We rent robot cells to factories by the week. We need a compact six-axis robot arm for handling small parts; it moves from customer to customer, gets knocked and hosed down, and is set up by new people each time.

1. Volume: 4,000 a year. This is a middle-priced product; price counts, but a unit off hire costs us more.
2. It carries 8 kg with the wrist centre 727 mm from the base's turning axis. Tools may load the forearm's roll and the wrist's bend with 17 N·m each, and the tool face's own turn with 10 N·m, held steadily.
3. Top speeds of at least 400 deg/s at the base, 340 at the shoulder, 450 at the elbow, 480 in roll and bend, and 900 at the tool face, in cycles without pause for whole shifts.
4. Travel each way of at least 150 degrees at the base, 170 in roll, 120 in bend and 300 at the tool face.
5. It returns to a taught point within 0.05 mm.
6. Protection to IP67.
7. At most 36 kg, and 260 mm wide seen from the front.
8. It bolts to our level pedestals: four M10 bolts on a 160 mm square, and two 6 mm dowels 100 mm apart, 86 mm ahead of the centre. The tool face is ISO 9409-1-31.5-4-M5.
9. Supply is 200 V, 1 kW. Amplifiers and stop circuit are in our separate cabinet, joined by one plug. The arm must not drop when power fails.
10. Customers' tools need air at 5 bar at the wrist, and at least 15 signal wires as far as the elbow.
11. It keeps its position count through six months in store, and upkeep must not lose it. Our depots must be able to find each joint's zero without measuring equipment.
12. A pointer for teaching positions comes with it.

The designer's answer:

**What the load asks of each joint**

Stretched out, the wrist centre is 687 mm from the shoulder and 342 mm from the elbow. With the tool at its permitted moment, the shoulder holds 80 N x 0.687 m + 17 = 72 N·m. The links beyond it, which I estimate at 16 kg centred 0.36 m out, add 58, so it needs 130 N·m. The elbow needs 80 x 0.342 + 17 = 44, plus about 13 for forearm and wrist: 57 N·m. Roll and bend need 17, and the tool face 10.

**Where the reach comes from**

The shoulder stands 40 mm ahead of the base axis. The lower arm is 345 mm long, and the forearm 340 with its axis 40 mm above the elbow: 40 + 345 + √(340² + 40²) = 727 mm.

A one-sided lower arm would be narrower. But shoulder and elbow motors lie on their joints' axes, so the harness would have to loop round the outside, where a rental unit gets knocked. I fork the arm at both ends instead. The right cheeks carry the reducers. The left ones carry hollow steel trunnions, with bores of 73 and 53 mm, through which the harness passes. With domed covers the arm is 235 mm wide.

**Fast reducers that must not wear out**

The 0.05 mm target settles the gearing. One arcminute of play at the base, usual in a good planetary gear, is 0.2 mm at full reach. All six axes therefore use strain wave reducers with crossed roller bearings.

The shoulder has a 600 W motor and 100:1. The motor gives 1.91 N·m x 100 x 0.8 = 153 N·m, and the reducer's permitted mean of 140 is the limit. A 400 W motor would give 102, too little. The elbow has 400 W and 80:1: 81 N·m from the motor, 61 permitted by the reducer. A 200 W motor would give 41.

At the speeds asked, moving end to end with ramps of 0.1 s and no pause, these reducers' inputs average about 4,900 and 5,100 rpm. I take 3,500 as the limit in grease, for the supplier to confirm. A lower ratio turns slower but permits less torque. The next sizes are 142 and 110 mm across, while the arm's ends are 128 and 104. So both run in an oil bath, where I take 5,600 and 6,500 rpm as the limits, also for the supplier to confirm, behind shaft seals and O-rings. The price is oil changes and a level foot.

**Hollow axes for the harness**

Base and roll use hollow reducers, with the harness in a guide tube down the middle and the motor beside it on a belt. The base gets 1.27 x 75 x 0.8 = 76 N·m before seal drag; on a level foot it lifts nothing. Roll has 150 W and 76:1. With an estimated 0.27 N·m of seal drag on its hollow shaft, it holds (0.48 x 76 - 0.27 x 50) x 0.8 = 18.4 N·m.

The wires lie loose over 380 mm at the base and 262 mm at the roll axis, so that each twists by itself. At shoulder and elbow the bundle bends under the left arm cover, over free lengths of 222 and 225 mm.

**A short wrist**

A 100 W motor is 82 mm long without its shaft, and would not fit in the 80 mm between bend axis and tool face. Both wrist motors therefore lie in the forearm, with a belt in each cheek. Bend gets 0.32 x 76 x 0.8 = 19 N·m. The tool face is driven through a ground mitre pair and a 50:1 reducer, the largest that the wrist has room for. The pair's 0.05 mm of backlash, at 10 mm radius and ahead of 50:1, is 0.0001 rad at the tool. Bending the wrist also turns this train, which the controller must allow for.

**Links, covers and small pieces at 4,000 a year**

The six links are hollow, most with rooms wider than their mouths. High-pressure die casting can't core them, and milling from solid would waste most of the block. They are gravity die castings in A356-T6 round sand cores, with 1 degree of draft on the shoulder's and elbow's barrels, and milled only at seats and joint faces. If one cheek of the lower arm, 8 mm thick and 94 deep, carried the shoulder's 204 N·m peak alone, it would see 204,000 / 11,800 = 17 MPa. The sideways load from the base's 265 N·m peak, and fatigue, still have to be worked out.

Covers are thin and open, so they are die cast in A380 with 2.5 mm walls, and 4 mm where the elbow's cover takes threaded fittings. One forearm cover fits both sides. Trunnions, wrist shafts and the carrier in the forearm's right cheek are turned from C45 and ground where bearings and seals run. Motor adapters and pulleys are turned from 6061. Motor plates are laser cut; those at base and roll are aluminium, to lead heat into the castings. Cable brackets are stamped, and the guide tubes are moulded in acetal.

**Keeping water out**

Every moving joint has a lip seal. Covers stand on 1 mm feet, metal to metal, and so squeeze a 1.5 mm foam gasket by a third however hard the screws are tightened.

**Stops, zeros and the count**

Each motor has a spring-applied brake. At the base, a 14 mm lug meets a 16 mm sleeve at 92 mm radius, 170.6 degrees each way. Hardened pins in grooves stop shoulder and elbow. A pair of reamed holes lines up across each joint at its zero, for a two-pin gauge; at the tool face the second is the flange's dowel hole, and the gauge fits over its dowel.

Two lithium packs keep the encoder counts. Each rail has a spare socket, so the new pack goes in before the old one comes out. The connector plate draws out with its plugs in.

**Building and servicing it**

The base reducer goes on the turret, and both on the base; that motor follows through the floor hatch. The lower arm is lowered over the turret. The shoulder reducer then enters from the right, and adapter, motor and trunnion from the left. Wrist, forearm and elbow are built on the bench, with the wrist's wires in place, and the elbow goes in like the shoulder. The main harness is threaded, then the oil is filled with the lower arm upright, and the covers are closed. The tool disc and its pin come last. Each cover comes off by itself, the elbow's once its signal lead and air lines are unplugged.

**Check against the brief**

1. Volume: the processes suit it. Price: not costed.
2. Reach: met, 727 mm. Holding 8 kg: not shown at shoulder (130 of 140 N·m) and elbow (57 of 61), both thin and resting on estimated weights, so the links' real weights must go into the sums; the reducers' bearings under tilting load are to be tested. Nor do roll (18.4) and bend (19) surely hold 17: the wrist's own weight has to be added, and roll's seal drag measured. Tool face: missed as a steady load; its reducer's mean is 9 N·m against 10, so it bears 10 for part of a cycle only. Before release it needs a larger reducer of 30:1, its 10 N·m for the supplier to confirm, behind a 1.5:1 belt, and a wider wrist and fork to take it; the 100 W motor then gives 0.32 x 45 x 0.8 = 11.5 N·m, and at its 7,000 rpm 7,000 / 45 x 6 = 933 deg/s. What their weight adds at the elbow, which has 4 N·m to spare, has to be worked out.
3. Speed: met, since motor speed and ratio allow at least 455, 385, 520, 550, 550 and 1,000 deg/s. Without pause: missed at the tool face, whose greased reducer would average about 6,700 rpm from end to end against the 3,500 I allow, so it needs pauses; roll, at about 3,550, would be just over that limit with ramps of 0.1 s. I therefore set roll's ramps to 0.12 s in the controller, which gives 380 / (380/480 + 0.12) / 6 x 50 = 3,470 rpm. The tool face can do without pauses once it has its 30:1 reducer and ramps of 0.25 s: 720 / (720/900 + 0.25) / 6 x 30 = 3,430 rpm. Time to reach speed with full load, and reducer life over whole shifts: to be tested. The motors' heat needs a sum first: 600 W at 1.91 N·m is 3,000 rpm, and the shoulder's motor would average 4,900.
4. Travel: met at base, bend and tool face, with 170, 135 and 360 degrees. Roll has 190, but the outside air hose must then wrap half round the forearm: to be tested with the hose fitted.
5. Repeatability: to be tested.
6. IP67: to be tested by immersion. Hosing and knocks, which IP67 doesn't cover: to be tested too.
7. Mass: met, 32 kg. Width: met, 235 mm.
8. Foot and tool face: met.
9. 200 V and one plug: met. Not dropping: every motor has a brake, but its hold, about 1.3 N·m at the shoulder's motor, is to be tested. 1 kW: not shown, since the motors add up to 1,750 W and the cycle must average less; the hardest cycle's average is to be calculated, then tested.
10. Signals: met, 17 wires. Air: a line runs to the fork; 5 bar to be tested.
11. Store: met by calculation; 0.2 mA for 4,400 h takes 0.9 Ah of a cell's usual 2 Ah. Pack change and gauge holes: met; the gauge itself isn't in the model yet. Changing a belt or motor does shift that joint's zero, which is then set again with the gauge; whether the buyer allows that in upkeep is still to be asked.
12. Pointer: met, a pin on a tool disc.

One weak spot I accept, as the pedestals are level: the oil fill does not hold on a wall or slope. Two stay open. The harness bends close to its limit at shoulder and elbow, so the fitter must keep its free lengths within 2 mm, and its bending life must be proved before release. The air hose from elbow to fork lies outside and can snag; it needs a breakaway joint, which isn't drawn yet.

One I don't accept: the stops are meant only to hold the arm in hand mode or with its brakes released, and are renewed after a crash at speed, and an arm that breaks through one can strike someone. Before release, those at base, shoulder and elbow must be sized to halt the loaded arm from top speed, and tested so; this may cost some degrees of travel. The model doesn't have these stops yet, nor the tool face's 30:1 reducer, 1.5:1 belt and wider wrist and fork: it still shows the stops described above, the 50:1 reducer and the narrower wrist and fork.

design.py (build123d, millimetres) builds the pieces and their assembly, and ends with product, the parts list, where each made piece names the folder of its shop programs. Part 1 of 4:

FILE: design.py
"""Links are drawn with X forward, Y to the robot's left and Z up. The reducers of
shoulder and elbow lie on the right, the harness on the left."""

import math
from bisect import bisect
from functools import cache
from itertools import accumulate
from typing import NamedTuple

from build123d import *


# Axes
SHOULDER_X, SHOULDER_Z = 40, 330
ARM_LENGTH = 345
ROLL_Z = 40
FOREARM_LENGTH = 340
FLANGE_X = 80
POSE = {"swivel": 0, "shoulder": -46, "elbow": -49.5, "roll": 0, "bend": -86.5, "twist": 0}
TRAVEL = {"swivel": (-170, 170), "shoulder": (-65, 145), "elbow": (-70, 190),
          "roll": (-190, 190), "bend": (-135, 135), "twist": (-360, 360)}

# Walls and fits
WALL, COVER_WALL = 5, 2.5
FOAM, GASKET = 1.5, 1  # the gaskets as cut, and as squeezed when metal meets metal
CLOSE_PLAY = 0.015  # the middle of h7, off the pilots between a wave generator's own motor and its circular spline
PLAY = 0.04  # off the diameter of every other pilot
PRESS = 0.01  # most interference of a ball bearing's inner ring; the outer rings slide in H7 bores
LEAD_IN = 0.5
EDGE_BREAK = 0.4  # milled round the cut faces of base and elbow housing; they are drawn square
DRAFT, CORE_RADIUS = 2, 1.6

# Base. Rows of a sculpted body: place along it, from, to, half width, fullness (2 is an ellipse).
BASE_TOP = 197
BASE_ROWS = [(10, -90, 90, 90, 2.3), (80, -87.5, 87.5, 87.5, 2.3), (145, -84.5, 84.5, 84.5, 2.2), (175, -82, 82, 82, 2.1), (BASE_TOP + 4, -79.5, 79.5, 79.5, 2)]
FOOT, FOOT_HEIGHT, FOOT_PITCH, FOOT_HOLE = 194, 18, 160, 12
BOX_X, BOX_WIDTH, BOX_TOP = -131, 140, 158  # connector box
STOP_RADIUS = 92  # from the swivel axis to lug and stop bolt

# Turret
TURRET_BOTTOM = 198.5
TURRET_ROWS = [(TURRET_BOTTOM - 4, -79, 79, 79, 2), (230, -79, 79, 79, 2), (248, -78, 79, 73, 2.05), (266, -76, 79, 61, 2.3),
               (286, -72, 79, 56, 2.5), (306, -64, 78, 54, 2.6), (330, -47, 70, 52, 2.6), (350, -24, 62, 50, 2.6), (366, 4, 56, 46, 2.6)]
BARREL_Y = 64  # half length of both barrels
SHOULDER_BARREL, ELBOW_BARREL = 61, 47  # radii at their ends
LUG_X, LUG_WIDTH, LUG_TOP = 99, 14, 223
PORT_Y, PORT_BOSS = 82.5, 11
# The turret's back is a cover over a hand hole
LID_X, LID_Z, LID_TILT, LID_FRAME = -52.5, 297, 27, 10
LID_ROWS = [(0, -53, 55, 38, 2.4), (2.5, -52, 54, 37.6, 2.4), (5, -48.5, 51, 36, 2.4), (7.5, -40.5, 43.5, 32.5, 2.4),
            (10, -28, 32, 26, 2.3), (12.5, -12, 15, 14, 2.1)]
LID_SCREWS = [(27, 32, 25), (-27, 32, 155), (-27, -30, 205), (27, -30, 335)]
HAND_HOLE = [(0, -26, 19), (8, 1, 23), (0, 28, 19), (-8, 1, 23)]

# Lower arm. Its outline is a band round circles (x, z, radius); a negative radius is a hollow.
ARM_OUTLINE = [(0, 0, 64), (98, 138, -90), (118, 214, -110), (0, ARM_LENGTH, 52), (109, 232, 200), (210, 125, 300)]
FORK_Y, ARM_FLOOR, ARM_SEAT, ARM_SEAM = 66, 74, 75, 88  # the cheeks are two thirds as thick as the cast seats and bosses that they feed
ARM_TAPER = 2  # the outline shrinks by this from the parting to the seam
WEB_FROM, WEB_TO = 98, 204  # the bridge between the cheeks
ARM_RIM = [(x, z, r - ARM_TAPER) for x, z, r in ARM_OUTLINE]
ARM_CROWN, ARM_ROUNDING, ARM_CROWN_SLOPE = 28, 38, 1

# Elbow housing
NECK_X = 78
ELBOW_ROWS = [(-84, -47, 99, 52, 3.4), (-50, -48, 100, 53, 3.4), (-20, -49, 100, 54, 3.2), (8, -50, 100, 54, 3), (28, -43, 99, 52, 2.8),
              (44, -25, 94, 49, 2.3), (55, -11, 88, 47, 2.1), (66, -6, 86, 46, 2), (NECK_X + 4, -6, 86, 46, 2)]
ELBOW_SEAM_X, ELBOW_SEAM_TILT = -68, 10
HOOD_DEPTH = 43
HOOD_ROWS = [(0, -47.5, 101, 52, 3.4), (14, -46, 97, 51, 3.4), (26, -41, 88, 48, 3.3), (36, -30, 76, 42, 3.2), (41, -15, 65, 36, 3.2),
             (HOOD_DEPTH, -2, 56, 30, 3.2)]
EYE_X, EYE_Z = 29, 104

# Forearm, from the elbow axis. Its flanks are cut flat for the covers.
NOSE_RADIUS = 35
FOREARM_ROWS = [(NECK_X - 3, -46, 46, 46, 2), (100, -46, 46, 46, 2), (118, -46.5, 46.5, 48, 2.5), (140, -47.5, 47.5, 54, 3.7),
                (170, -48.5, 48.5, 58, 4.6), (205, -48.5, 48.5, 59, 4.8), (242, -48, 48, 60, 4.8), (272, -44.5, 44.5, 61, 4.8),
                (305, -40, 40, 66, 5), (FOREARM_LENGTH, -36, 36, 72, 5), (380, -36, 36, 72, 5)]
WRIST_Y, CHEEK_Y, CHEEK_SEAT, FOREARM_SEAM = 30, 31.5, 39, 46
CHEEK_OUTLINE = [(160, -11, 32), (232, 156, 200), (FOREARM_LENGTH, 0, 34.5), (232, -156, 200), (160, 11, 32)]
CHEEK_CROWN, CHEEK_ROUNDING = 17, 22

# Wrist, from the bend axis
WRIST_BARREL, WRIST_D, WRIST_FACE = 31, 56, 50
NOSE_D, NOSE_END = 62, 74
TOOL_D, TOOL_HEIGHT, PIN_D, PIN_LENGTH = 54, 16, 6, 15
TOOL_SOCKET, PIN_THREAD, PIN_RELIEF = 4, 7, 1.5


# ---------------------------------------------------------------- Drives

def ring(pcd, count, start=0):
    return [(pcd / 2 * math.cos(a), pcd / 2 * math.sin(a)) for k in range(count) for a in [math.radians(start + 360 * k / count)]]


def grid(xs, ys):
    return [(x, y) for x in xs for y in ys]


class Motor(NamedTuple):
    """An AC servomotor. Its flange lies on z = 0, its shaft points up, its sockets are on the +Y side."""
    square: float
    corners: float
    flange: float
    pilot: float
    screws: list
    shaft: float
    keyed: bool
    reach: float
    stator: float
    brake: float
    encoder: float
    encoder_d: float

    @property
    def length(self):
        return self.stator + self.brake + self.encoder


class Hat(NamedTuple):
    """A hat-type strain wave unit. Its circular spline stands on z = 0; its outer ring runs from neck to height."""
    outer: float
    inner: float
    neck: float
    height: float
    teeth_d: float
    screw: float
    outer_screws: list
    inner_screws: list
    shaft: float = 0  # from here on, hollow units only
    hollow: float = 0
    tail: float = 0
    lid: float = 0
    boss: float = 0
    oil_level: float = 0  # from here on, units in an oil bath only: how far under the axis the oil stands
    face_ring: float = 0  # and the bore of the O-ring in the circular spline's face


class Cup(NamedTuple):
    """A cup-type strain wave unit. Its flange stands on z = 0, with the spigot below it, and its output face is at height."""
    outer: float
    flange: float
    body: float
    shoulder: float
    output: float
    height: float
    teeth_d: float
    outer_screws: list
    inner_screws: list
    spigot_d: float
    spigot: float
    back: float  # thickness of the case's back wall
    disc: float  # and of the output


class Pulley(NamedTuple):
    """An HTD pulley with one flange, next to its hub or at its tip. It has two set screws of that size, or a key."""
    teeth: int
    pitch: int
    bore: float
    hub_d: float
    hub: float
    screw: float = 0
    tip_flange: bool = False

    @property
    def radius(self):
        return self.teeth * self.pitch / math.tau - HTD[self.pitch]["cord"]

    @property
    def length(self):
        return self.hub + HTD[self.pitch]["face"] + HTD[self.pitch]["flange"]


class Block(NamedTuple):
    """A motor plate's foot, which leads the motor's heat into the casting. It stands on the +X side of a hollow
    reducer, and the circular spline's screws clamp it; their heads lie at seat."""
    inner: float
    outer: float
    width: float
    height: float
    seat: float
    screw: float
    taps: list


class Bracket(NamedTuple):
    """A cable bracket: from its screws to the outside of its leg, the tie's height, and half its foot's corners (x, y, radius).
    The bundle may lean that many degrees toward +Y as it rises, and lie that far aside; a wing reaches out from the leg's middle toward -Y."""
    reach: float
    tie: float
    foot: list
    screw: float
    screws: list
    lean: float = 0
    aside: float = 0
    wing: float = 0

    @property
    def tie_holes(self):
        return shifted(ring(TIE_PITCH, 2, -self.lean) if self.lean else TIE_HOLES, self.aside)


def centres(length, a, b):
    """The distance of two pulleys on a belt of that length."""
    free = length - (a.teeth + b.teeth) * a.pitch / 2
    return (free + math.sqrt(free ** 2 - 8 * (a.radius - b.radius) ** 2)) / 4


# Flanges, pilots and shaft ends are the standard ones; the bodies are short versions made for the robot.
MOTOR_400 = Motor(60, 77, 6, 50, ring(70, 4, 45), 14, True, 30, 52, 24, 14, 36)
MOTOR_600 = MOTOR_400._replace(stator=66)
MOTOR_100 = Motor(40, 53, 5, 30, ring(46, 2, 45), 8, False, 20, 42, 24, 16, 36)
MOTOR_150 = MOTOR_100._replace(stator=54)
MOTOR_SPIGOT = 2.5
LAND_D, LAND = 20, 13  # a keyed shaft's seal land; the end screw draws the hub against its shoulder
KEY, KEY_LENGTH, KEY_SUNK, KEYWAY = 5, 14, 3, 9.3  # parallel key to DIN 6885 A

SWIVEL = Hat(142, 110, 16, 42, 81, 5, ring(132, 12, 15), ring(100, 16, 11.25), shaft=45, hollow=36, tail=40, lid=7, boss=86)
SHOULDER = Hat(110, 85, 14, 34, 63, 4, ring(102, 12), ring(77, 16, 11.25), oil_level=17, face_ring=68)
ELBOW = Hat(90, 70, 14, 30, 51, 3, ring(84, 12), ring(62, 16, 11.25), oil_level=14, face_ring=55)
ROLL = Hat(80, 60, 10, 28, 43, 3, ring(74, 12, 15), ring(54, 16, 11.25), shaft=25, hollow=19, tail=28, lid=6, boss=46)
HAT_WALL = 0.8  # of their flexsplines
BEND = Cup(62, 5, 50, 20, 40, 24, 43, ring(56, 8, 22.5), ring(26, 12, 15), 49, 5, 5, 8)
TWIST = Cup(WRIST_D, 6, 41, 15, 34, 20, 35, ring(50, 6), ring(13.5, 6), 38, 15.5, 2.5, 10)
TWIST_DOWELS = ring(28, 2)
DOWEL_D, DOWEL_SHANK, DOWEL_PRESS = 3, 6, 0.02  # diamond pins, s6 in H7
DOWEL_HEAD_D, DOWEL_HEAD, DOWEL_LAND, DOWEL_ROOM = 3.5, 5, 1, 0.2  # their heads are captive between the flange and their holes' floors

HTD = {3: {"cord": 0.38, "groove": 1.8, "deep": 1.2, "face": 7.5, "flange": 1, "belt": 6, "back": 1.2},
       5: {"cord": 0.57, "groove": 3.3, "deep": 2.1, "face": 11.5, "flange": 1.5, "belt": 9, "back": 1.7}}
SWIVEL_MOTOR_PULLEY = Pulley(24, 5, MOTOR_400.shaft, 26, 4.3)
SWIVEL_PULLEY = Pulley(36, 5, SWIVEL.shaft, 57, 7, 4)
ROLL_MOTOR_PULLEY = Pulley(23, 3, MOTOR_150.shaft, 16, 6.5, 3)
WRIST_MOTOR_PULLEY = ROLL_MOTOR_PULLEY._replace(teeth=25, tip_flange=True)
ROLL_PULLEY = Pulley(35, 3, ROLL.shaft, 33, 5, 3)
BEND_PULLEY = Pulley(38, 3, 8, 10.4, 1, 4)
TWIST_PULLEY = Pulley(21, 3, 8, 16, 5, 3)
SWIVEL_BELT, ROLL_BELT, BEND_BELT, TWIST_BELT = 260, 150, 324, 390
SWIVEL_SPAN = centres(SWIVEL_BELT, SWIVEL_PULLEY, SWIVEL_MOTOR_PULLEY)
ROLL_SPAN = centres(ROLL_BELT, ROLL_PULLEY, ROLL_MOTOR_PULLEY)
BEND_SPAN = centres(BEND_BELT, BEND_PULLEY, WRIST_MOTOR_PULLEY)
TWIST_SPAN = centres(TWIST_BELT, TWIST_PULLEY, WRIST_MOTOR_PULLEY)
FLAT = 0.5  # on the shafts that have no key

# Swivel drive and base
DECK_Z, DECK_UNDER = 184, 174
SWIVEL_BLOCK, SWIVEL_PLATE = Block(35.5, 55.5, 80, 33, 25, 5, grid((49,), (-35, 35))), 6
HATCH = [(0, 0, 72), (-88, 28, 12), (-88, -28, 12)]
HATCH_LEDGE, HATCH_DEPTH, HATCH_SHEET = 11, 5, 2
HATCH_SCREWS = [*ring(156, 8)[:3], (-55, 61.5), (-106, 0), (-55, -61.5), *ring(156, 8)[6:]]
STOP_BOLT, STOP_SLEEVE_D, STOP_SLEEVE = 10, 16, 21
SWIVEL_SEAL = (146, 152, 3)  # bore, outside and depth of its seat
BASE_TIE_Y, TONGUE_Z = -64, 10.5  # the tongue in the hatch that carries the harness's bracket

# Connector plate, seen from behind, about its middle
PANEL_Z, PANEL_WIDTH, PANEL_HEIGHT, PANEL_SHEET = 84, 126, 136, 4
PANEL_OPENING, PANEL_GASKET, HATCH_GASKET = (100, 114, 6), 3.5, 3
PANEL_SCREWS = grid((-57, 57), (-60, 0, 60))
MAIN_AT, MAIN_CUTOUT = (0, -36), (65, 35)  # panel cut-out of a Han 10 B housing
MAIN_SCREWS = grid((-41.5, 41.5), (MAIN_AT[1] - 16, MAIN_AT[1] + 16))
PANEL_AIR, PANEL_USER = [(-22, 2), (22, 2)], [(0, 2)]
EARTH_INSIDE, EARTH_OUTSIDE = [(38, -8)], [(-38, -8)]
BOARD_AT, BOARD_SIZE, BOARD_SHEET, BOARD_PILLAR = (0, 36), (56, 34), 1.6, 6
BOARD_SCREWS = grid((-23.5, 23.5), (0,))
PANEL_PILLARS = [(x + BOARD_AT[0], y + BOARD_AT[1]) for x, y in BOARD_SCREWS]
CELL_D, CELL_LENGTH, CELLS = 14.5, 50, [(-40.5, 26), (40.5, 26)]  # ER6 to IEC 60086
CLIP_BORE, CLIP_SCREWS = 14, [(-27, 15), (27, 15)]
INSERT_TAIL, USER_TAIL, UNION_TAIL = 6, 10, 13

# Shoulder and elbow drives
SPLINE_Y, BULKHEAD_Y, ADAPTER = 61, 56, 8
SHOULDER_ADAPTER, ELBOW_ADAPTER = (90, 66), (77.5, 54)  # outside, spigot
O_RING, O_GROOVE, O_DEPTH, ADAPTER_GROOVE = 1.5, 2, 1.2, ADAPTER + 1
SHAFT_SEAL, WAVE_HUB, END_WASHER = (LAND_D, 30, 5), 17.3, (5.3, 20, 1.5)
SHOULDER_BEARING, ELBOW_BEARING = (80, 100, 10), (60, 78, 10)  # 6816, 6812
SHOULDER_SEAL, ELBOW_SEAL = (SHOULDER_BEARING[1], 110, 5), (ELBOW_BEARING[1], 86, 5)  # pressed in first; the bearings pass through them
BEARING_Y = BARREL_Y - SHOULDER_SEAL[2] - SHOULDER_BEARING[2]
BEARING_LUGS, BEARING_LUG = (52.5, 3, 90), (9.5, 12, 3)  # cast in the turret: radius, count and first angle; length, width and thickness
BEARING_FLOAT = 1.5  # they keep the shoulder's bearing in, with that much room to slide
SNAP_RING, SNAP_GROOVE, SNAP_NOSE = (58.3, 65.3, 0.8), 1, 2.2  # the elbow's adapter would pass no lugs, so its trunnion runs on for a light ring
SHOULDER_TRUNNION, ELBOW_TRUNNION, TRUNNION_FLANGE = 113, 91, 4
SHOULDER_TRUNNION_SCREWS, ELBOW_TRUNNION_SCREWS = ring(107, 6), ring(85, 6)
PILOT_GROOVE, RING_GAP = 4.5, 1  # from a trunnion's flange to the far side of its O-ring, and from its land to the bearing's outer ring
SHOULDER_CLOCKING = -22.5  # of adapter and motor: one screw on
SHOULDER_STOP, ELBOW_STOP = (8, 49.5, 105), (6, 40.5, 255)  # stop pins in the right cheek: diameter, radius and angle
STOP_PIN, STOP_GROOVE = 16, 5.5  # their length, and their grooves' depth
STOP_FIT = 0.01  # the m6 pins are that much over their size, and their holes are reamed as much under
OVERRUN = {"shoulder": 1, "elbow": 3}  # degrees of groove past the range; the shoulder stops before its bridge reaches the turret's lug
CAP_FLANGE, CAP_SPIGOT = 3, 2
OIL_PORT, OIL_PLUG_HEAD, LEVEL_PORT_X = 5, (9, 3), 17
FACE_RING, FACE_GROOVE, FACE_DEPTH = 1, 1.3, 0.75  # cord and groove of the O-ring between circular spline and barrel
TUNNEL = [(-63, 130, 20), (-42, 153, 50), (-18, 130, 20), (-18, 172, 20), (-42, 149, 50), (-64, 172, 20)]
ARM_SCREWS = [(26, 66, 30), (-0.5, 165, 0), (19, 283, -25), (-73.5, 290, 162), (-82, 165, 180), (-65.5, 30, 199)]  # x, z, way out
ARM_TIE, ARM_EARTH, ARM_PAD = (-41, 172), (-24, 138), 81
ARM_FIXTURE = [(-66, 128), (-12, 124), (-68, 176), (-16, 180)]

# Roll drive and elbow cover
ROLL_X, ROLL_WALL_X = 60, 52
ROLL_BLOCK, ROLL_PLATE = Block(22, 38, 20, 23, 14, 4, [(33.5, 0)]), 6
ROLL_SEAL = (ROLL.outer, 86, 4)
ROLL_TIE_X, ROLL_TIE_BOSS = 40, 7  # the boss inside the cover's rim that carries the wrist harness's bracket
ELBOW_WALL = 4
HOOD_SCREWS = [(37, 83, 35), (-37, 83, 145), (-37, -29.5, 215), (37, -29.5, 325)]
HOOD_AIR, HOOD_USER, HOOD_TOP_WALL = [(-18, 38), (18, 38)], [(0, 12)], 4
EAR = 4  # height of the covers' screw seats
COVER_FOOT = {3: 5.6, 4: 7}  # under each seat, by screw size

# Wrist drives
PULLEY_Y, MOTOR_PLATE = 45, 4
WRIST_PLATE_SCREWS = grid((0,), (-34, 34))
CHEEK_SCREWS = [(133.5, 0, 180), (202.5, -38, 270), (295, -33.5, 275), (295, 33.5, 85), (202.5, 38, 90)]
BEND_Y = CHEEK_SEAT + BEND.flange
BEND_PULLEY_Y = BEND_Y + BEND.spigot
BEND_PORTS = ring(42, 2, 90)
WRIST_WEB, WRIST_ROOM = 5, 33
WRIST_BEARING, WRIST_SEAL = (25, 37, 7), (38, 46, 4)  # 6805
SHAFT_BEARING = (8, 16, 5)  # 688
BEARING_SPRING, SPRING_GAP = (12, 15.8, 0.8), 0.6
CROSS_SEAL, CROSS_SEAL_Y = (8, 14, 4), 25
BEND_SEAL, FLANGE_SEAL = (BEND.body, 56, 4), (TWIST.output, TWIST.body, 4)
MITRE_MODULE, MITRE_TEETH, MITRE_PRESSURE, MITRE_BACKLASH, MITRE_BORE = 1, 20, 25, 0.05, 6
MITRE_SHIM = (MITRE_BORE, 10, 0.3)  # chosen from 0.1 to 0.5 to set the mesh
MITRE_TOE, MITRE_BACK, MITRE_TIP, MITRE_HUB = 6.7, 14, 10.7, 5.1  # two heights from the apex, two radii
CARRIER_FROM, CARRIER_TO, CARRIER_PILOT = 19, 44, WRIST_SEAL[0]  # along the shafts, from where they cross
CHEEK_CARRIER_D, CHEEK_CARRIER_SCREWS = 51, ring(45, 4, 45)
WRIST_CARRIER_D, WRIST_CARRIER_SEAT, WRIST_CARRIER_TO = 22, 27, 34
WRIST_CARRIER_SCREWS, WRIST_CARRIER_HEADS = ring(29, 4, 45), 30.7
SHAFT_END = PULLEY_Y + TWIST_PULLEY.length
SHAFT_TAIL = SHAFT_END - CARRIER_TO
TWIST_HUB_WALL = 3
TWIST_HUB_END = WRIST_CARRIER_TO + SHAFT_TAIL + 0.3 + TWIST_HUB_WALL
WRIST_PORTS = [(-6, 0), (8, 0)]
COUPLING_AT, COUPLING_HEIGHT = (FOREARM_LENGTH - 9, -38.5, 34.5), 11
HOSE_ELBOW = (6.5, 19)  # height and length of its outlet

# Tool flange to ISO 9409-1-31.5-4-M5
FLANGE_D, FLANGE_RECESS, FLANGE_RECESS_DEPTH, FLANGE_SPIGOT = 40, 20, 7, 22
FLANGE_PILOT = FLANGE_D - 0.02  # the middle of h8
FLANGE_SCREWS, FLANGE_DOWEL = ring(31.5, 4, 45), ring(31.5, 1, 90)
FLANGE_HEIGHT = FLANGE_X - WRIST_FACE - TWIST.height
NOSE_HEIGHT, NOSE_SEAT, TOOL_SEAT = NOSE_END - WRIST_FACE - TWIST.flange, 7, 9

# Cable brackets. The tall and the winged one stand on two pillars each, which take the place of two of the motor's screws in its adapter.
BRACKET_SHEET, BRACKET_WIDTH, BRACKET_HEAD, BRACKET_CORNER = 1.5, 24, 8, 4
BRACKET_SCREWS, PILLAR_PITCH = grid((0,), (-7, 7)), MOTOR_400.screws[0][0]
SHORT_BRACKET = Bracket(9, 17, [(-5, BRACKET_WIDTH / 2, BRACKET_CORNER)], 3, BRACKET_SCREWS)
LONG_BRACKET = SHORT_BRACKET._replace(reach=21, tie=42)
TALL_BRACKET = Bracket(5.5, 20, [(-12, 11, 4), (-4, 29.5, 5), (5, 29.5, 4), (5, 19.5, 2), (0.5, 17, 1.5), (0.5, BRACKET_WIDTH / 2, 1.5)],
                       4, grid((0,), (-PILLAR_PITCH, PILLAR_PITCH)), lean=-42, aside=8)
WINGED_BRACKET, WING_ROOT = TALL_BRACKET._replace(tie=22, lean=35, aside=-18, wing=28), 2
SHOULDER_PILLAR, ELBOW_PILLAR, PILLAR_STUD = 85, 75, 12
TIE_HOLE, TIE_PITCH = 3.5, 12
TIE_HOLES = [(-TIE_PITCH / 2, 0), (TIE_PITCH / 2, 0), (0, -4), (0, 4)]
SWIVEL_GUIDE, ROLL_GUIDE = 28, 24  # from the axis to the guide tubes' screws
GUIDE_FLANGE, GUIDE_WALL = 3, 1.5


# ---------------------------------------------------------------- Planes

def side(y):
    """The plane at y on which (x, z) outlines are drawn; its normal is -Y."""
    return Plane.XZ.offset(-y)


def crosswise(x, z, way=1):
    """The plane through (x, 0, z) whose normal is +Y, or -Y."""
    return Plane((x, 0, z), x_dir=(1, 0, 0), z_dir=(0, way, 0))


def over(plane, z=0):
    """The plane at z, turned over about its own X."""
    return Plane(plane.offset(z).origin, x_dir=plane.x_dir, z_dir=-plane.z_dir)


def radial(radius, z):
    return Plane((radius, 0, z), x_dir=(0, 1, 0), z_dir=(1, 0, 0))


def tangent(plane, radius, turn, z):
    """The plane that touches a round face about the plane's normal, that many degrees from its X."""
    return Plane(plane.location * Rot(0, 0, turn) * radial(radius, z).location)


UP, FORWARD, LEFT, RIGHT = Plane.XY, Plane.YZ, crosswise(0, 0), crosswise(0, 0, -1)
UPWARD = Plane((0, 0, 0), x_dir=(0, -1, 0), z_dir=(0, 0, 1))
SHOULDER_AXIS, SHOULDER_RIGHT = crosswise(SHOULDER_X, SHOULDER_Z), crosswise(SHOULDER_X, SHOULDER_Z, -1)
TOP_LEFT, TOP_RIGHT = crosswise(0, ARM_LENGTH), crosswise(0, ARM_LENGTH, -1)
FORK_LEFT, FORK_RIGHT = crosswise(FOREARM_LENGTH, 0), crosswise(FOREARM_LENGTH, 0, -1)
ROLL_AXIS = Plane((0, 0, ROLL_Z), x_dir=(0, 1, 0), z_dir=(1, 0, 0))
PANEL_SEAT = Plane((BOX_X, 0, PANEL_Z), x_dir=(0, -1, 0), z_dir=(-1, 0, 0))
HOOD_SEAT = Plane((ELBOW_SEAM_X, 0, 0), x_dir=(0, -1, 0), z_dir=Vector(-1, 0, 0).rotate(Axis.Y, ELBOW_SEAM_TILT))
LID_SEAT = Plane((LID_X, 0, LID_Z), x_dir=(0, -1, 0), z_dir=Vector(-1, 0, 0).rotate(Axis.Y, LID_TILT))
KEY_SEAT = radial(MOTOR_400.shaft / 2 - KEY_SUNK, (LAND + MOTOR_400.reach) / 2)


# ---------------------------------------------------------------- Holes and seats

PITCH, FINE = {3: 0.5, 4: 0.7, 5: 0.8, 6: 1, 10: 1.5}, 1  # the fittings' threads are fine
CLEAR = {3: 3.4, 4: 4.5, 5: 5.5}
MIDDLE = [(0, 0)]


class Holes(NamedTuple):
    """Holes that go down from a plane. kind: through, flat (counterbore), tapped (blind), threaded (through),
    reamed (through), dowel (reamed, blind), gauge (the same, in a jig), seat (bored, with a lead-in), pocket,
    back (faced from the far side) or back chamfer."""
    what: str
    kind: str
    plane: Plane
    points: list
    d: float
    depth: float
    fine: bool = False

    @property
    def pitch(self):
        return FINE if self.fine else PITCH.get(self.d, 0)


def spots(screws, way=1):
    return [(x, way * y) for x, y, _ in screws]


def shifted(points, dx, dy=0):
    return [(x + dx, y + dy) for x, y in points]


def guide_screws(reach):
    return [*shifted(BRACKET_SCREWS, -reach), (reach, 0)]


def barrel_holes(left, right, unit, adapter, bearing, seal, beyond=2):
    return [Holes("circular spline pilot", "seat", right.offset(BARREL_Y), MIDDLE, unit.inner, BARREL_Y - SPLINE_Y),
            Holes("adapter pilot", "seat", right.offset(SPLINE_Y), MIDDLE, adapter[1], SPLINE_Y - BULKHEAD_Y + 2.5),
            Holes("adapter face", "back", right.offset(BULKHEAD_Y), MIDDLE, adapter[0] + 1.5, 4),
            Holes("lead-in for the O-ring", "back chamfer", right.offset(BULKHEAD_Y + 0.8), MIDDLE, adapter[1], 0.8),
            Holes("circular spline screws", "through", right.offset(SPLINE_Y), unit.inner_screws, CLEAR[unit.screw], SPLINE_Y - BULKHEAD_Y),
            Holes("seal", "seat", left.offset(BARREL_Y), MIDDLE, *seal[1:]),
            Holes("bearing", "seat", left.offset(BARREL_Y - seal[2]), MIDDLE, bearing[1], bearing[2] + beyond)]


def stop_spot(stop):
    return ring(2 * stop[1], 1, stop[2])


def cheek_holes(left, right, unit, bearing, trunnion, screws, stop):
    web = ARM_SEAT - FORK_Y
    return [Holes("reducer pilot", "seat", right.offset(ARM_SEAM), MIDDLE, unit.outer, ARM_SEAM - ARM_SEAT),
            Holes("way for the circular spline", "pocket", right.offset(ARM_SEAT), MIDDLE, unit.inner + 2, web + 1),
            Holes("reducer screws", "threaded", right.offset(ARM_SEAT), unit.outer_screws, unit.screw, web),
            Holes("stop pin", "reamed", right.offset(ARM_SEAT), stop_spot(stop), stop[0] - STOP_FIT, web),
            Holes("trunnion flange", "pocket", left.offset(ARM_SEAM), MIDDLE, trunnion + 1, ARM_SEAM - ARM_SEAT),
            Holes("trunnion pilot", "seat", left.offset(ARM_SEAT), MIDDLE, bearing[1], web + 1),
            Holes("trunnion screws", "threaded", left.offset(ARM_SEAT), screws, 3, web)]


def adapter_holes(unit):
    return [Holes("screw heads", "flat", over(UP), unit.inner_screws, 1.5 * unit.screw + 2, unit.screw + 0.3),
            Holes("circular spline screws", "through", over(UP), unit.inner_screws, CLEAR[unit.screw], ADAPTER),
            Holes("motor screws", "threaded", over(UP), MOTOR_400.screws, 4, ADAPTER)]


def oil_ports(unit):
    """With the lower arm upright, the inlet's lower edge lies on the flexspline's floor, so that it drains too, and the vent's at the oil level."""
    core = (OIL_PORT - PITCH[OIL_PORT]) / 2
    return [(0, core + HAT_WALL - unit.teeth_d / 2), (LEVEL_PORT_X, core - unit.oil_level)]


def cap_holes(unit):
    return [Holes("reducer screws", "through", UP.offset(CAP_FLANGE), unit.outer_screws, CLEAR[unit.screw], CAP_FLANGE),
            Holes("oil inlet and vent", "threaded", UP.offset(CAP_FLANGE), oil_ports(unit), OIL_PORT, CAP_FLANGE + CAP_SPIGOT)]


def trunnion_holes(screws):
    return [Holes("flange screws", "through", UP.offset(TRUNNION_FLANGE), screws, CLEAR[3], TRUNNION_FLANGE),
            Holes("jacking screws", "threaded", UP.offset(TRUNNION_FLANGE), ring(2 * screws[0][0] - 1, 2, 90), 3, TRUNNION_FLANGE)]


def guide_holes(reach):
    return [Holes("flange screws", "through", UP.offset(GUIDE_FLANGE), guide_screws(reach), CLEAR[3], GUIDE_FLANGE)]


def set_screw_seat(p):
    """The radius and height at which a pulley's set screws enter: its hub, or its teeth if the hub is short."""
    return (p.hub_d / 2, p.hub / 2) if p.hub > p.screw else (p.radius, sum(pulley_teeth(p)) / 2)


def pulley_holes(p):
    radius, z = set_screw_seat(p)
    return [Holes("set screw", "threaded", tangent(UP, radius, turn, z), MIDDLE, p.screw, radius - p.bore / 2 + 0.6) for turn in (0, 90) if p.screw]


def spline_screws(unit, block, clamping):
    """Those of a circular spline's screws on a block's side that clamp it, or those that don't."""
    return [(x, y) for x, y in unit.inner_screws if x > 0 and (abs(y) < block.width / 2) == clamping]


def block_holes(unit, block):
    top, screws = UP.offset(block.height), spline_screws(unit, block, True)
    return [Holes("screw heads", "flat", top, screws, {3: 6, 5: 9.5}[unit.screw], block.height - block.seat),
            Holes("circular spline screws", "through", UP.offset(block.seat), screws, CLEAR[unit.screw], block.seat),
            Holes("motor plate screws", "tapped", top, block.taps, block.screw, 12)]


def spline_holes(unit):
    return [Holes("mounting screws", "tapped", over(UP), unit.inner_screws, unit.screw, 2.5 * unit.screw + 2)]


def lid_holes(unit, reach):
    return [Holes("guide tube screws", "threaded", UP.offset(unit.height), guide_screws(reach), 3, unit.lid)]


def output_holes(unit):
    dowels = [Holes("drive dowels", "flat", UP.offset(unit.height), TWIST_DOWELS, DOWEL_HEAD_D, DOWEL_HEAD + DOWEL_ROOM)] if unit is TWIST else []
    return [Holes("output screws", "tapped", UP.offset(unit.height - (2 if unit is TWIST else 0)), unit.inner_screws, 3, 6), *dowels]


def zero_holes(*places):
    return [Holes("zero gauge", "gauge", tangent(*place), MIDDLE, 3, 4) for place in places]


# A pair of reamed holes lines up across each joint at its zero, and takes a two-pin gauge. The twist's second hole is the flange's dowel hole.
BASE_ZERO = zero_holes((UP, 81, 0, 188))
TURRET_ZERO = zero_holes((UP, LUG_X, 0, 208), (SHOULDER_AXIS, SHOULDER_BARREL + 0.5, 30, BARREL_Y - 10))
ARM_ZERO = zero_holes((LEFT, 62.5, 30, FORK_Y + 6), (TOP_LEFT, 51, 30, FORK_Y + 6))
ELBOW_ZERO = zero_holes((LEFT, ELBOW_BARREL + 0.5, 30, BARREL_Y - 10), (ROLL_AXIS, 47, 0, 59))
FOREARM_ZERO = zero_holes((FORWARD, 46.5, 0, 95), (FORK_LEFT, 36, -90, 35))
WRIST_ZERO = zero_holes((LEFT, WRIST_BARREL, -90, 18))
NOSE_ZERO = zero_holes((UP, NOSE_D / 2, 90, 9.5))

ROTOR_HOLES = [Holes("end screw", "tapped", UP.offset(MOTOR_400.reach), MIDDLE, 5, 11)]
BASE_HOLES = [
    Holes("room for screw heads", "pocket", UP.offset(BASE_TOP), MIDDLE, SWIVEL_SEAL[0], 8),
    Holes("seal", "seat", UP.offset(BASE_TOP), MIDDLE, *SWIVEL_SEAL[1:]),
    Holes("circular spline pilot", "seat", UP.offset(BASE_TOP - 8), MIDDLE, SWIVEL.inner, BASE_TOP - 8 - DECK_Z),
    Holes("way for the input", "pocket", UP.offset(DECK_Z), MIDDLE, SWIVEL.boss + 2, DECK_Z - DECK_UNDER + 3),
    Holes("underside of the deck", "back", UP.offset(DECK_UNDER), MIDDLE, 138, 4),
    Holes("circular spline screws", "through", UP.offset(DECK_Z), SWIVEL.inner_screws, CLEAR[5], DECK_Z - DECK_UNDER),
    Holes("stop bolt", "tapped", UP.offset(BASE_TOP), [(-STOP_RADIUS, 0)], STOP_BOLT, 27),
    Holes("floor bolts", "through", over(UP), grid(*[(-FOOT_PITCH / 2, FOOT_PITCH / 2)] * 2), FOOT_HOLE, FOOT_HEIGHT),
    Holes("locating dowels", "dowel", over(UP), grid((86,), (-50, 50)), 6, 9),
    Holes("bottom plate screws", "tapped", over(UP, HATCH_DEPTH), HATCH_SCREWS, 4, 7.5),
    Holes("bracket pad", "pocket", over(UP, TONGUE_Z - 2), [(0, -BASE_TIE_Y - 12.5)], 40, 2),
    Holes("bracket screws", "threaded", over(UP, TONGUE_Z), [(y, -BASE_TIE_Y) for _, y in BRACKET_SCREWS], 3, FOOT_HEIGHT - TONGUE_Z),
    Holes("connector plate screws", "tapped", PANEL_SEAT, PANEL_SCREWS, 4, 8)]
TURRET_HOLES = [
    Holes("reducer pilot", "seat", over(UP, TURRET_BOTTOM), MIDDLE, SWIVEL.outer, DECK_Z + SWIVEL.height - TURRET_BOTTOM),
    Holes("reducer screws", "tapped", over(UP, DECK_Z + SWIVEL.height), SWIVEL.outer_screws, 5, 11),
    *(SWIVEL_PORTS := [Holes("grease port", "threaded", crosswise(0, DECK_Z + SWIVEL.neck + 4, way).offset(PORT_Y), MIDDLE, 5, 12) for way in (1, -1)]),
    *barrel_holes(SHOULDER_AXIS, SHOULDER_RIGHT, SHOULDER, SHOULDER_ADAPTER, SHOULDER_BEARING, SHOULDER_SEAL, BEARING_FLOAT),
    Holes("cover screws", "tapped", LID_SEAT, spots(LID_SCREWS), 3, 6)]
ARM_HOLES = [
    *cheek_holes(LEFT, RIGHT, SHOULDER, SHOULDER_BEARING, SHOULDER_TRUNNION, SHOULDER_TRUNNION_SCREWS, SHOULDER_STOP),
    *cheek_holes(TOP_LEFT, TOP_RIGHT, ELBOW, ELBOW_BEARING, ELBOW_TRUNNION, ELBOW_TRUNNION_SCREWS, ELBOW_STOP),
    Holes("cover screws", "tapped", RIGHT.offset(ARM_SEAM), spots(ARM_SCREWS), 4, 9),
    Holes("cover screws", "tapped", LEFT.offset(ARM_SEAM), spots(ARM_SCREWS, -1), 4, 9),
    Holes("bracket pad", "pocket", crosswise(*ARM_TIE).offset(ARM_PAD + 2), MIDDLE, 34, 2),
    Holes("bracket screws", "tapped", crosswise(*ARM_TIE).offset(ARM_PAD), BRACKET_SCREWS, 3, 6),
    Holes("earth pad", "flat", crosswise(*ARM_EARTH).offset(ARM_PAD + 2), MIDDLE, 12, 2),
    Holes("earth screw", "tapped", crosswise(*ARM_EARTH).offset(ARM_PAD), MIDDLE, 4, 7)]
ARM_FIXTURE_HOLES = [Holes("fixture screws", "through", side(FORK_Y), ARM_FIXTURE, 6.6, ARM_FLOOR - FORK_Y)]
ELBOW_HOLES = [
    *barrel_holes(LEFT, RIGHT, ELBOW, ELBOW_ADAPTER, ELBOW_BEARING, ELBOW_SEAL),
    Holes("room for the outer ring", "pocket", ROLL_AXIS.offset(NECK_X), MIDDLE, ROLL.outer + 3, 14),
    Holes("roll seal", "seat", ROLL_AXIS.offset(NECK_X), MIDDLE, *ROLL_SEAL[1:]),
    Holes("circular spline pilot", "seat", ROLL_AXIS.offset(NECK_X - 14), MIDDLE, ROLL.inner, NECK_X - 14 - ROLL_X),
    Holes("way for the input", "pocket", ROLL_AXIS.offset(ROLL_X), MIDDLE, ROLL.boss + 1, ROLL_X - ROLL_WALL_X + 3),
    Holes("back of the front wall", "back", ROLL_AXIS.offset(ROLL_WALL_X), MIDDLE, 79, 4),
    Holes("circular spline screws", "through", ROLL_AXIS.offset(ROLL_X), ROLL.inner_screws, CLEAR[3], ROLL_X - ROLL_WALL_X),
    Holes("bracket screws", "threaded", HOOD_SEAT, shifted(BRACKET_SCREWS, ROLL_TIE_X), 3, ROLL_TIE_BOSS),
    Holes("cover screws", "tapped", HOOD_SEAT, spots(HOOD_SCREWS), 4, 9),
    Holes("eye bolt", "threaded", UP.offset(EYE_Z), [(EYE_X, 0)], 6, 11)]
FOREARM_HOLES = [
    Holes("reducer pilot", "seat", over(FORWARD, NECK_X + 1), MIDDLE, ROLL.outer, ROLL_X + ROLL.height - NECK_X - 1),
    Holes("reducer screws", "tapped", over(FORWARD, ROLL_X + ROLL.height), ROLL.outer_screws, 3, 8),
    *(ROLL_PORTS := [Holes("grease port", "threaded", crosswise(ROLL_X + ROLL.height - 4, 0, way).offset(46), MIDDLE, 4, 6.5) for way in (1, -1)]),
    Holes("reducer flange", "pocket", FORK_LEFT.offset(FOREARM_SEAM), MIDDLE, BEND.outer + 0.6, FOREARM_SEAM - CHEEK_SEAT),
    Holes("reducer pilot", "seat", FORK_LEFT.offset(CHEEK_SEAT), MIDDLE, BEND.body, CHEEK_SEAT - CHEEK_Y + 1),
    Holes("reducer screws", "threaded", FORK_LEFT.offset(CHEEK_SEAT), BEND.outer_screws, 3, CHEEK_SEAT - CHEEK_Y),
    Holes("carrier flange", "pocket", FORK_RIGHT.offset(FOREARM_SEAM), MIDDLE, CHEEK_CARRIER_D + 2, FOREARM_SEAM - CHEEK_SEAT),
    Holes("carrier pilot", "seat", FORK_RIGHT.offset(CHEEK_SEAT), MIDDLE, CARRIER_PILOT, CHEEK_SEAT - CHEEK_Y + 1),
    Holes("carrier screws", "threaded", FORK_RIGHT.offset(CHEEK_SEAT), CHEEK_CARRIER_SCREWS, 3, CHEEK_SEAT - CHEEK_Y),
    Holes("motor plate screws", "threaded", FORK_LEFT.offset(CHEEK_SEAT), shifted(WRIST_PLATE_SCREWS, -BEND_SPAN), 4, 12),
    Holes("motor plate screws", "threaded", FORK_RIGHT.offset(CHEEK_SEAT), shifted(WRIST_PLATE_SCREWS, -TWIST_SPAN), 4, 12),
    *[Holes("cover screws", "tapped", plane.offset(FOREARM_SEAM), spots(CHEEK_SCREWS), 3, 7) for plane in (LEFT, RIGHT)],
    Holes("seat of the air coupling", "flat", UP.offset(COUPLING_AT[2] + 3), [COUPLING_AT[:2]], 10, 3),
    Holes("air coupling", "tapped", UP.offset(COUPLING_AT[2]), [COUPLING_AT[:2]], 4, 5.5)]
WRIST_HOLES = [
    Holes("room for the bend reducer", "pocket", LEFT.offset(WRIST_Y), MIDDLE, BEND.body + 1, 7),
    Holes("bend seal", "seat", LEFT.offset(WRIST_Y), MIDDLE, *BEND_SEAL[1:]),
    Holes("output pilot", "seat", LEFT.offset(WRIST_Y - 7), MIDDLE, BEND.output, WRIST_Y - 7 - BEND_Y + BEND.height),
    Holes("output screws", "through", LEFT.offset(BEND_Y - BEND.height), BEND.inner_screws, CLEAR[3], WRIST_WEB),
    Holes("seal", "seat", RIGHT.offset(WRIST_Y), MIDDLE, *WRIST_SEAL[1:]),
    Holes("bearing", "seat", RIGHT.offset(WRIST_Y - WRIST_SEAL[2]), MIDDLE, WRIST_BEARING[1], WRIST_BEARING[2] + 0.5),
    Holes("gear chamber", "pocket", RIGHT.offset(CARRIER_FROM - 0.5), MIDDLE, WRIST_ROOM, CARRIER_FROM - 0.5 + BEND_Y - BEND.height - WRIST_WEB),
    Holes("twist reducer pilot", "seat", FORWARD.offset(WRIST_FACE), MIDDLE, TWIST.spigot_d, WRIST_FACE - WRIST_CARRIER_SEAT),
    Holes("carrier", "seat", FORWARD.offset(WRIST_CARRIER_SEAT), MIDDLE, WRIST_CARRIER_D, 15),
    Holes("carrier screws", "tapped", FORWARD.offset(WRIST_CARRIER_SEAT), WRIST_CARRIER_SCREWS, 3, 7.5),
    Holes("twist reducer screws", "tapped", FORWARD.offset(WRIST_FACE), TWIST.outer_screws, 3, 8),
    Holes("grease inlet and vent", "threaded", over(FORWARD, -WRIST_BARREL), WRIST_PORTS, 5, 15.5)]
PANEL_HOLES = [
    Holes("main socket and earth", "threaded", UP.offset(PANEL_SHEET), MAIN_SCREWS + EARTH_INSIDE + EARTH_OUTSIDE, 4, PANEL_SHEET),
    Holes("board and battery clips", "threaded", UP.offset(PANEL_SHEET), PANEL_PILLARS + CLIP_SCREWS, 3, PANEL_SHEET),
    Holes("air unions", "threaded", UP.offset(PANEL_SHEET), PANEL_AIR, 10, PANEL_SHEET, fine=True),
    Holes("user socket", "threaded", UP.offset(PANEL_SHEET), PANEL_USER, 14, PANEL_SHEET, fine=True)]
HOOD_HOLES = [
    Holes("cover screws", "through", over(UP, -GASKET), spots(HOOD_SCREWS, -1), CLEAR[4], GASKET + EAR),
    Holes("air unions", "threaded", over(UP, HOOD_DEPTH - HOOD_TOP_WALL), [(x, -y) for x, y in HOOD_AIR], 10, HOOD_TOP_WALL, fine=True),
    Holes("user socket", "threaded", over(UP, HOOD_DEPTH - HOOD_TOP_WALL), [(x, -y) for x, y in HOOD_USER], 14, HOOD_TOP_WALL, fine=True)]
ARM_COVER_HOLES = [Holes("cover screws", "through", over(UP, -GASKET), spots(ARM_SCREWS, -1), CLEAR[4], GASKET + EAR)]
CHEEK_COVER_HOLES = [Holes("cover screws", "through", over(UP, -GASKET), spots(CHEEK_SCREWS), CLEAR[3], GASKET + EAR)]
LID_HOLES = [Holes("cover screws", "through", over(UP, -GASKET), spots(LID_SCREWS, -1), CLEAR[3], GASKET + EAR)]
SWIVEL_PLATE_HOLES = [Holes("motor screws", "threaded", UP.offset(SWIVEL_PLATE), shifted(MOTOR_400.screws, -SWIVEL_SPAN), 4, SWIVEL_PLATE)]
ROLL_PLATE_HOLES = [Holes("motor screws", "threaded", UP.offset(ROLL_PLATE), MOTOR_150.screws, 4, ROLL_PLATE)]
MOTOR_PLATE_HOLES = [Holes("motor screws", "threaded", UP.offset(MOTOR_PLATE), MOTOR_100.screws, 4, MOTOR_PLATE)]
CHEEK_CARRIER_HOLES = [Holes("flange screws", "through", UP.offset(CARRIER_TO), CHEEK_CARRIER_SCREWS, CLEAR[3], CARRIER_TO - CHEEK_SEAT)]
SHAFT_HOLES = [Holes("end screw", "tapped", over(UP, MITRE_TOE + 0.3), MIDDLE, 3, 7)]
TAIL_HOLES = [Holes("wave generator screw", "tapped", UP.offset(WRIST_CARRIER_TO + SHAFT_TAIL), MIDDLE, 3, 7)]
WRIST_CARRIER_HOLES = [Holes("screw heads", "flat", UP.offset(WRIST_CARRIER_TO), WRIST_CARRIER_SCREWS, 6, WRIST_CARRIER_TO - WRIST_CARRIER_HEADS),
                       Holes("collar screws", "through", UP.offset(WRIST_CARRIER_HEADS), WRIST_CARRIER_SCREWS, CLEAR[3], WRIST_CARRIER_HEADS - WRIST_CARRIER_SEAT)]
NOSE_HOLES = [Holes("screw heads", "flat", UP.offset(NOSE_HEIGHT), TWIST.outer_screws, 6, NOSE_HEIGHT - NOSE_SEAT),
              Holes("reducer screws", "through", UP.offset(NOSE_SEAT), TWIST.outer_screws, CLEAR[3], NOSE_SEAT)]
FLANGE_HOLES = [Holes("tool screws", "threaded", UP.offset(FLANGE_HEIGHT), FLANGE_SCREWS, 5, FLANGE_HEIGHT),
                Holes("tool dowel", "reamed", UP.offset(FLANGE_HEIGHT), FLANGE_DOWEL, 5, FLANGE_HEIGHT),
                Holes("drive dowels", "reamed", UP.offset(FLANGE_HEIGHT), TWIST_DOWELS, DOWEL_D, FLANGE_HEIGHT),
                Holes("output screws", "through", UP.offset(FLANGE_HEIGHT - FLANGE_RECESS_DEPTH), TWIST.inner_screws, CLEAR[3], 5)]
TOOL_HOLES = [Holes("screw heads", "flat", UP.offset(TOOL_HEIGHT), FLANGE_SCREWS, 9.5, TOOL_HEIGHT - TOOL_SEAT),
              Holes("tool screws", "through", UP.offset(TOOL_SEAT), FLANGE_SCREWS, CLEAR[5], TOOL_SEAT),
              Holes("tool dowel, sliding", "reamed", UP.offset(TOOL_HEIGHT), FLANGE_DOWEL, 5.05, TOOL_HEIGHT),
              Holes("pin", "tapped", UP.offset(TOOL_HEIGHT), MIDDLE, 4, 9)]


# ---------------------------------------------------------------- Outlines and sculpted bodies

def band(circles, inset=0):
    """The closed outline of tangents and arcs that runs anticlockwise round circles (x, y, radius)."""
    rings = [(Vector(x, y), r - inset) for x, y, r in circles]
    spans = []
    for (a, ra), (b, rb) in zip(rings, rings[1:] + rings[:1]):
        turn = math.atan2((b - a).Y, (b - a).X) - math.acos((ra - rb) / (b - a).length)
        out = Vector(math.cos(turn), math.sin(turn))
        spans.append((a + out * ra, b + out * rb))
    edges = []
    for (start, end), (onward, _) in zip(spans, spans[1:] + spans[:1]):
        edges += [Edge.make_line(start, end), Edge.make_tangent_arc(end, end - start, onward)]
    return Wire(edges)


def rounded_box(width, height, r):
    return [(sx * (width / 2 - r), sy * (height / 2 - r), r) for sx, sy in ((1, -1), (1, 1), (-1, 1), (-1, -1))]


def slab(circles, y0, y1, inset=0):
    """A band's outline, drawn out from y0 to y1."""
    return Solid.extrude(Face(side(y0) * band(circles, inset)), (0, y1 - y0, 0))

def oval(low, high, half, fullness, count=32):
    """Evenly spaced points (across, height) round a section that is symmetric across."""
    turns = [math.pi * (k / 400 - 0.5) for k in range(801)]
    bulge = lambda v: math.copysign(abs(round(v, 12)) ** (2 / fullness), v)
    fine = [Vector(half * bulge(math.cos(t)), (low + high) / 2 + (high - low) / 2 * bulge(math.sin(t))) for t in turns]
    run = [0, *accumulate((b - a).length for a, b in zip(fine, fine[1:]))]
    spots = [(bisect(run, s := run[-1] * (k + 0.5) / count) - 1, s) for k in range(count)]
    return [fine[i] + (fine[i + 1] - fine[i]) * ((s - run[i]) / (run[i + 1] - run[i])) for i, s in spots]


def section(plane, *sizes):
    points = [plane.from_local_coords(p) for p in oval(*sizes)]
    return Wire([Edge.make_spline(points, periodic=True, parameters=list(range(len(points) + 1)))])


def even(rows, count=20):
    """Rows at even steps, on curves that pass through the given ones and never overshoot them."""
    steps = [math.hypot(b[0] - a[0], max(abs(v - u) for u, v in zip(a[1:4], b[1:4]))) for a, b in zip(rows, rows[1:])]
    rates = [[(v - u) / h for u, v in zip(a, b)] for a, b, h in zip(rows, rows[1:], steps)]
    slopes = [rates[0], *([2 * p * q / (p + q) if p * q > 0 else 0 for p, q in zip(a, b)] for a, b in zip(rates, rates[1:])), rates[-1]]
    out = []
    for i in range(count):
        s, k = i * sum(steps) / (count - 1), 0
        while k < len(steps) - 1 and s > steps[k]:
            s, k = s - steps[k], k + 1
        t, h = s / steps[k], steps[k]
        out.append([(1 + 2 * t) * (1 - t) ** 2 * a + t * (1 - t) ** 2 * h * p + t * t * (3 - 2 * t) * b + t * t * (t - 1) * h * q
                    for a, b, p, q in zip(rows[k], rows[k + 1], slopes[k], slopes[k + 1])])
    return out


def sculpted(plane, rows, wall=0):
    """A smooth body through rows along the plane's normal; with wall, the room inside it."""
    inner = []
    for k, (at, low, high, half, fullness) in enumerate(rows):
        a, b = rows[max(k - 1, 0)], rows[min(k + 1, len(rows) - 1)]
        low_wall, high_wall, side_wall = (wall * math.hypot(1, (b[i] - a[i]) / (b[0] - a[0])) for i in (1, 2, 3))
        inner.append((at, low + low_wall, high - high_wall, half - side_wall, fullness))
    return Solid.make_loft([section(plane.offset(at), *sizes) for at, *sizes in even(inner)])


def dome(circles, crown, rounding, wall=0, slope=0):
    """A cover's body on a band's outline, rising along Z; with wall, the room under it."""
    wires = []
    for rise, draw_in in ((0, 0), (0.25, 0.02), (0.5, 0.08), (0.7, 0.19), (0.85, 0.35), (0.945, 0.56), (0.987, 0.78), (1, 1)):
        level = Pos(0, 0, (crown - wall) * rise) * Rot(-slope * rise, 0, 0)
        wires.append(level * band(circles, wall + (rounding - wall) * draw_in))
    return Solid.make_loft(wires)


def turned(profile, plane=Plane.XY):
    """A profile of (radius, height) corners, revolved about the plane's normal."""
    outline = Wire.make_polygon([plane.from_local_coords((r, 0, z)) for r, z in profile])
    return Solid.revolve(Face(outline), 360, Axis(plane.origin, plane.z_dir))


def cored(profile, plane=Plane.XY):
    """The same with its corners rounded, for a sand core."""
    outline = Face(Wire.make_polygon(profile))
    outline = outline.fillet_2d(CORE_RADIUS, [v for v in outline.vertices() if v.X > 0])
    return Solid.revolve(plane.location * Rot(90, 0, 0) * outline, 360, Axis(plane.origin, plane.z_dir))


def rod(plane, d, z0, z1):
    return Solid.make_cylinder(d / 2, abs(z1 - z0), plane.offset(min(z0, z1)))


def barrel(plane, radius, half):
    """A joint's barrel, drafted both ways from its middle."""
    swell = half * math.tan(math.radians(DRAFT)) / 2
    return turned([(0, -half), (radius, -half), (radius + swell, 0), (radius, half), (0, half)], plane)


def meeting(part, a, b):
    """The edges of a part along which the bodies a and b run into each other."""
    skins = a.shell(), b.shell()
    return [e for e in part.edges() if all(s.distance_to(e @ 0.4) < 0.01 for s in skins)]


# ---------------------------------------------------------------- The links' skins; stock stands on the faces that are milled

@cache
def base_skin(stock=0):
    column = sculpted(UPWARD, BASE_ROWS)
    with BuildPart() as foot:
        with BuildSketch(Plane.XY.offset(-4)):
            RectangleRounded(FOOT, FOOT, 17)
        extrude(amount=FOOT_HEIGHT + 4, taper=DRAFT)
        fillet(foot.edges().group_by(Axis.Z)[-1], 2.5)
    with BuildPart() as box:
        with BuildSketch(Plane.XY.offset(-4)):
            with Locations((BOX_X - 24, 0)):
                Rectangle(130, BOX_WIDTH, align=(Align.MIN, Align.CENTER))
        extrude(amount=BOX_TOP + 4, taper=DRAFT)
        fillet(box.edges().group_by(Axis.Z)[-1].filter_by(Axis.X), 12)
    with BuildPart() as skin:
        add([foot.part, box.part, column])
        fillet(meeting(skin.part, column, box.part), 8)
        fillet(meeting(skin.part, column, foot.part), 2)
        split(bisect_by=FORWARD.offset(BOX_X - stock))
        with BuildSketch(Plane.XY.offset(BOX_TOP - 3)):
            with Locations((8 - STOP_RADIUS, 0)):
                SlotCenterToCenter(16, 26)
        extrude(amount=BASE_TOP - BOX_TOP + 6, taper=DRAFT)
        split(bisect_by=Plane.XY.offset(-stock))
        split(bisect_by=Plane.XY.offset(BASE_TOP + stock), keep=Keep.BOTTOM)
    return skin.part


@cache
def turret_skin(stock=0):
    column = sculpted(UPWARD, TURRET_ROWS)
    drum = barrel(SHOULDER_AXIS.rotated((0, 90, 0)), SHOULDER_BARREL, BARREL_Y + 4)
    with BuildPart() as skin:
        add([column, drum])
        fillet(meeting(skin.part, column, drum), 4)
        with BuildPart() as lug:
            with Locations((LUG_X, 0, TURRET_BOTTOM - 4)):
                Box(26, LUG_WIDTH, LUG_TOP - TURRET_BOTTOM + 4, align=(Align.MAX, Align.CENTER, Align.MIN))
            fillet(lug.edges().filter_by_position(Axis.Z, TURRET_BOTTOM, LUG_TOP + 1), 5)
        add([turned([(0, -6), (PORT_BOSS / 2 + 1, -6), (PORT_BOSS / 2 - 0.5, 0), (0, 0)], port.plane) for port in SWIVEL_PORTS])
        split(bisect_by=Plane.XY.offset(TURRET_BOTTOM - stock))
        split(bisect_by=LID_SEAT.offset(stock), keep=Keep.BOTTOM)
        for way in (1, -1):
            add(rod(SHOULDER_AXIS, 2 * SHOULDER_BARREL + 3, way * (BARREL_Y + stock), way * 90), mode=Mode.SUBTRACT)
    return skin.part


def fork_gap(way):
    """The room between the lower arm's cheeks, below (-1) or above (1) the bridge."""
    root, wires = WEB_TO if way > 0 else WEB_FROM, []
    for x, back in ((-105, 22), (-75, 5), (-42, 0), (-9, 5), (21, 20), (48, 32), (75, 36)):
        corners = [(y, root + way * z, 18) for y, z in ((18 - FORK_Y, 18 - back), (FORK_Y - 18, 18 - back), (FORK_Y - 18, 210), (18 - FORK_Y, 210))]
        wires.append(Plane.YZ.offset(x) * band(corners[::way]))
    return Solid.make_loft(wires)


def arm_blank(reach):
    """The lower arm's outline, drafted both ways from its middle."""
    return Solid.make_loft([side(y) * band(ARM_OUTLINE, ARM_TAPER * abs(y) / ARM_SEAM) for y in (-reach, 0, reach)], ruled=True)


@cache
def arm_skin(stock=0):
    with BuildPart() as skin:
        add(whole := arm_blank(ARM_SEAM + stock))
        for way in (-1, 1):
            add(gap := fork_gap(way), mode=Mode.SUBTRACT)
            fillet(meeting(skin.part, whole, gap), 4)
    return skin.part


@cache
def elbow_skin(stock=0):
    housing = sculpted(FORWARD, ELBOW_ROWS)
    drum = barrel(crosswise(0, 0).rotated((0, -90, 0)), ELBOW_BARREL, BARREL_Y + 4)
    with BuildPart() as skin:
        add([housing, drum])
        fillet(meeting(skin.part, housing, drum), 4)
        add(turned([(0, -16), (17, -16), (9 - stock / 2, stock), (0, stock)], Plane((EYE_X, 0, EYE_Z))))
        split(bisect_by=HOOD_SEAT.offset(stock), keep=Keep.BOTTOM)
        split(bisect_by=FORWARD.offset(NECK_X + stock), keep=Keep.BOTTOM)
        for way in (1, -1):
            split(bisect_by=crosswise(0, 0, way).offset(BARREL_Y + stock), keep=Keep.BOTTOM)
    return skin.part


@cache
def wrist_gap():
    """The room in the forearm's fork, scooped above and below for the wrist at full bend."""
    with BuildPart() as gap:
        with BuildSketch(Plane.XY):
            with Locations((FOREARM_LENGTH + 10, 0)):
                RectangleRounded(126, 2 * CHEEK_Y, 12)
        extrude(amount=60, both=True)
        for way in (1, -1):
            lean = math.radians(TRAVEL["bend"][1] + 1)
            with BuildSketch(Plane((FOREARM_LENGTH - 2, 0, 0), x_dir=(0, -way, 0), z_dir=(math.cos(lean), 0, way * math.sin(lean)))):
                with Locations((0, 15)):
                    SlotCenterToCenter(30, 2 * CHEEK_Y, rotation=90)
            extrude(amount=125)
    return gap.part


@cache
def forearm_skin(stock=0):
    rear, front = [(x, z, r + 0.5) for x, z, r in (CHEEK_OUTLINE[-1], CHEEK_OUTLINE[0])], [(420, -40, 60), (420, 40, 60)]
    with BuildPart() as skin:
        add(sculpted(FORWARD, FOREARM_ROWS))
        split(bisect_by=FORWARD.offset(NECK_X + 1 - stock))
        for way in (1, -1):
            add(slab(rear + front, way * (FOREARM_SEAM + stock), way * 90), mode=Mode.SUBTRACT)
        add(slab([(100, 0, 130), (FOREARM_LENGTH, 0, NOSE_RADIUS)], -70, 70), mode=Mode.INTERSECT)
        add(wrist_gap(), mode=Mode.SUBTRACT)
    return skin.part


@cache
def wrist_skin(stock=0):
    drum = rod(LEFT.rotated((0, 180, 0)), 2 * WRIST_BARREL, -WRIST_Y - stock, WRIST_Y + stock)
    neck = rod(FORWARD, WRIST_D, 0, WRIST_FACE + stock)
    with BuildPart() as skin:
        add([drum, neck])
        fillet(meeting(skin.part, drum, neck), 1.5)
    return skin.part


# ---------------------------------------------------------------- Features that many pieces share

def drill(rows):
    """Cuts rows of Holes out of the part that is being built."""
    for h in rows:
        r = h.d / 2
        if h.kind in ("tapped", "dowel"):
            core, floor = ((h.d - h.pitch) / 2, h.depth + 3 * h.pitch) if h.kind == "tapped" else (r - 0.1, h.depth + 1)
            profile = [(r, 0), (r, -h.depth), (core, -h.depth), (core, -floor), (0, -floor - core * math.tan(math.radians(20)))]
        elif h.kind == "gauge":
            profile = [(r, 0), (r, -h.depth), (r - 0.1, -h.depth), (0, -h.depth - (r - 0.1) * math.tan(math.radians(31)))]
        elif h.kind == "seat":
            profile = [(r + LEAD_IN, 0), (r, -LEAD_IN), (r, -h.depth), (0, -h.depth)]
        elif h.kind == "back chamfer":
            profile = [(r, 0), (r + h.depth, -h.depth), (0, -h.depth)]
        else:
            profile = [(r, 0), (r, -h.depth), (0, -h.depth)]
        lift = 0.2 if h.kind == "threaded" else 0
        tool = turned([(0, lift), (profile[0][0], lift), *profile[1:]])
        add([place * tool for place in on(h.plane, h.points)], mode=Mode.SUBTRACT)


def on(plane, points=MIDDLE, z=0):
    """The places of points on a plane, z above it."""
    return [plane.location * Pos(x, y, z) for x, y in points]


def broken(corners):
    """A turned profile in which each corner (radius, height, chamfer) is cut back by its chamfer."""
    out = []
    for k, (r, z, *cut) in enumerate(corners):
        near = [Vector(c[0] - r, c[1] - z).normalized() for c in (corners[k - 1], corners[(k + 1) % len(corners)])]
        out += [(r + v.X * cut[0], z + v.Y * cut[0]) for v in near] if cut else [(r, z)]
    return out


def round_piece(profile, holes=()):
    with BuildPart() as piece:
        with BuildSketch(Plane.XZ):
            Polygon(*profile, align=None)
        revolve(axis=Axis.Z)
        drill(holes)
    return piece.part


def flat(at, z0, z1):
    """What a flat at that distance from the axis takes off a shaft."""
    return Solid.make_box(10, 30, z1 - z0, Plane((at, -15, z0)))


def d_bore(d, depth, z0, z1):
    return rod(UP, d, z0, z1) - flat(d / 2 - depth + PLAY / 2, z0, z1)
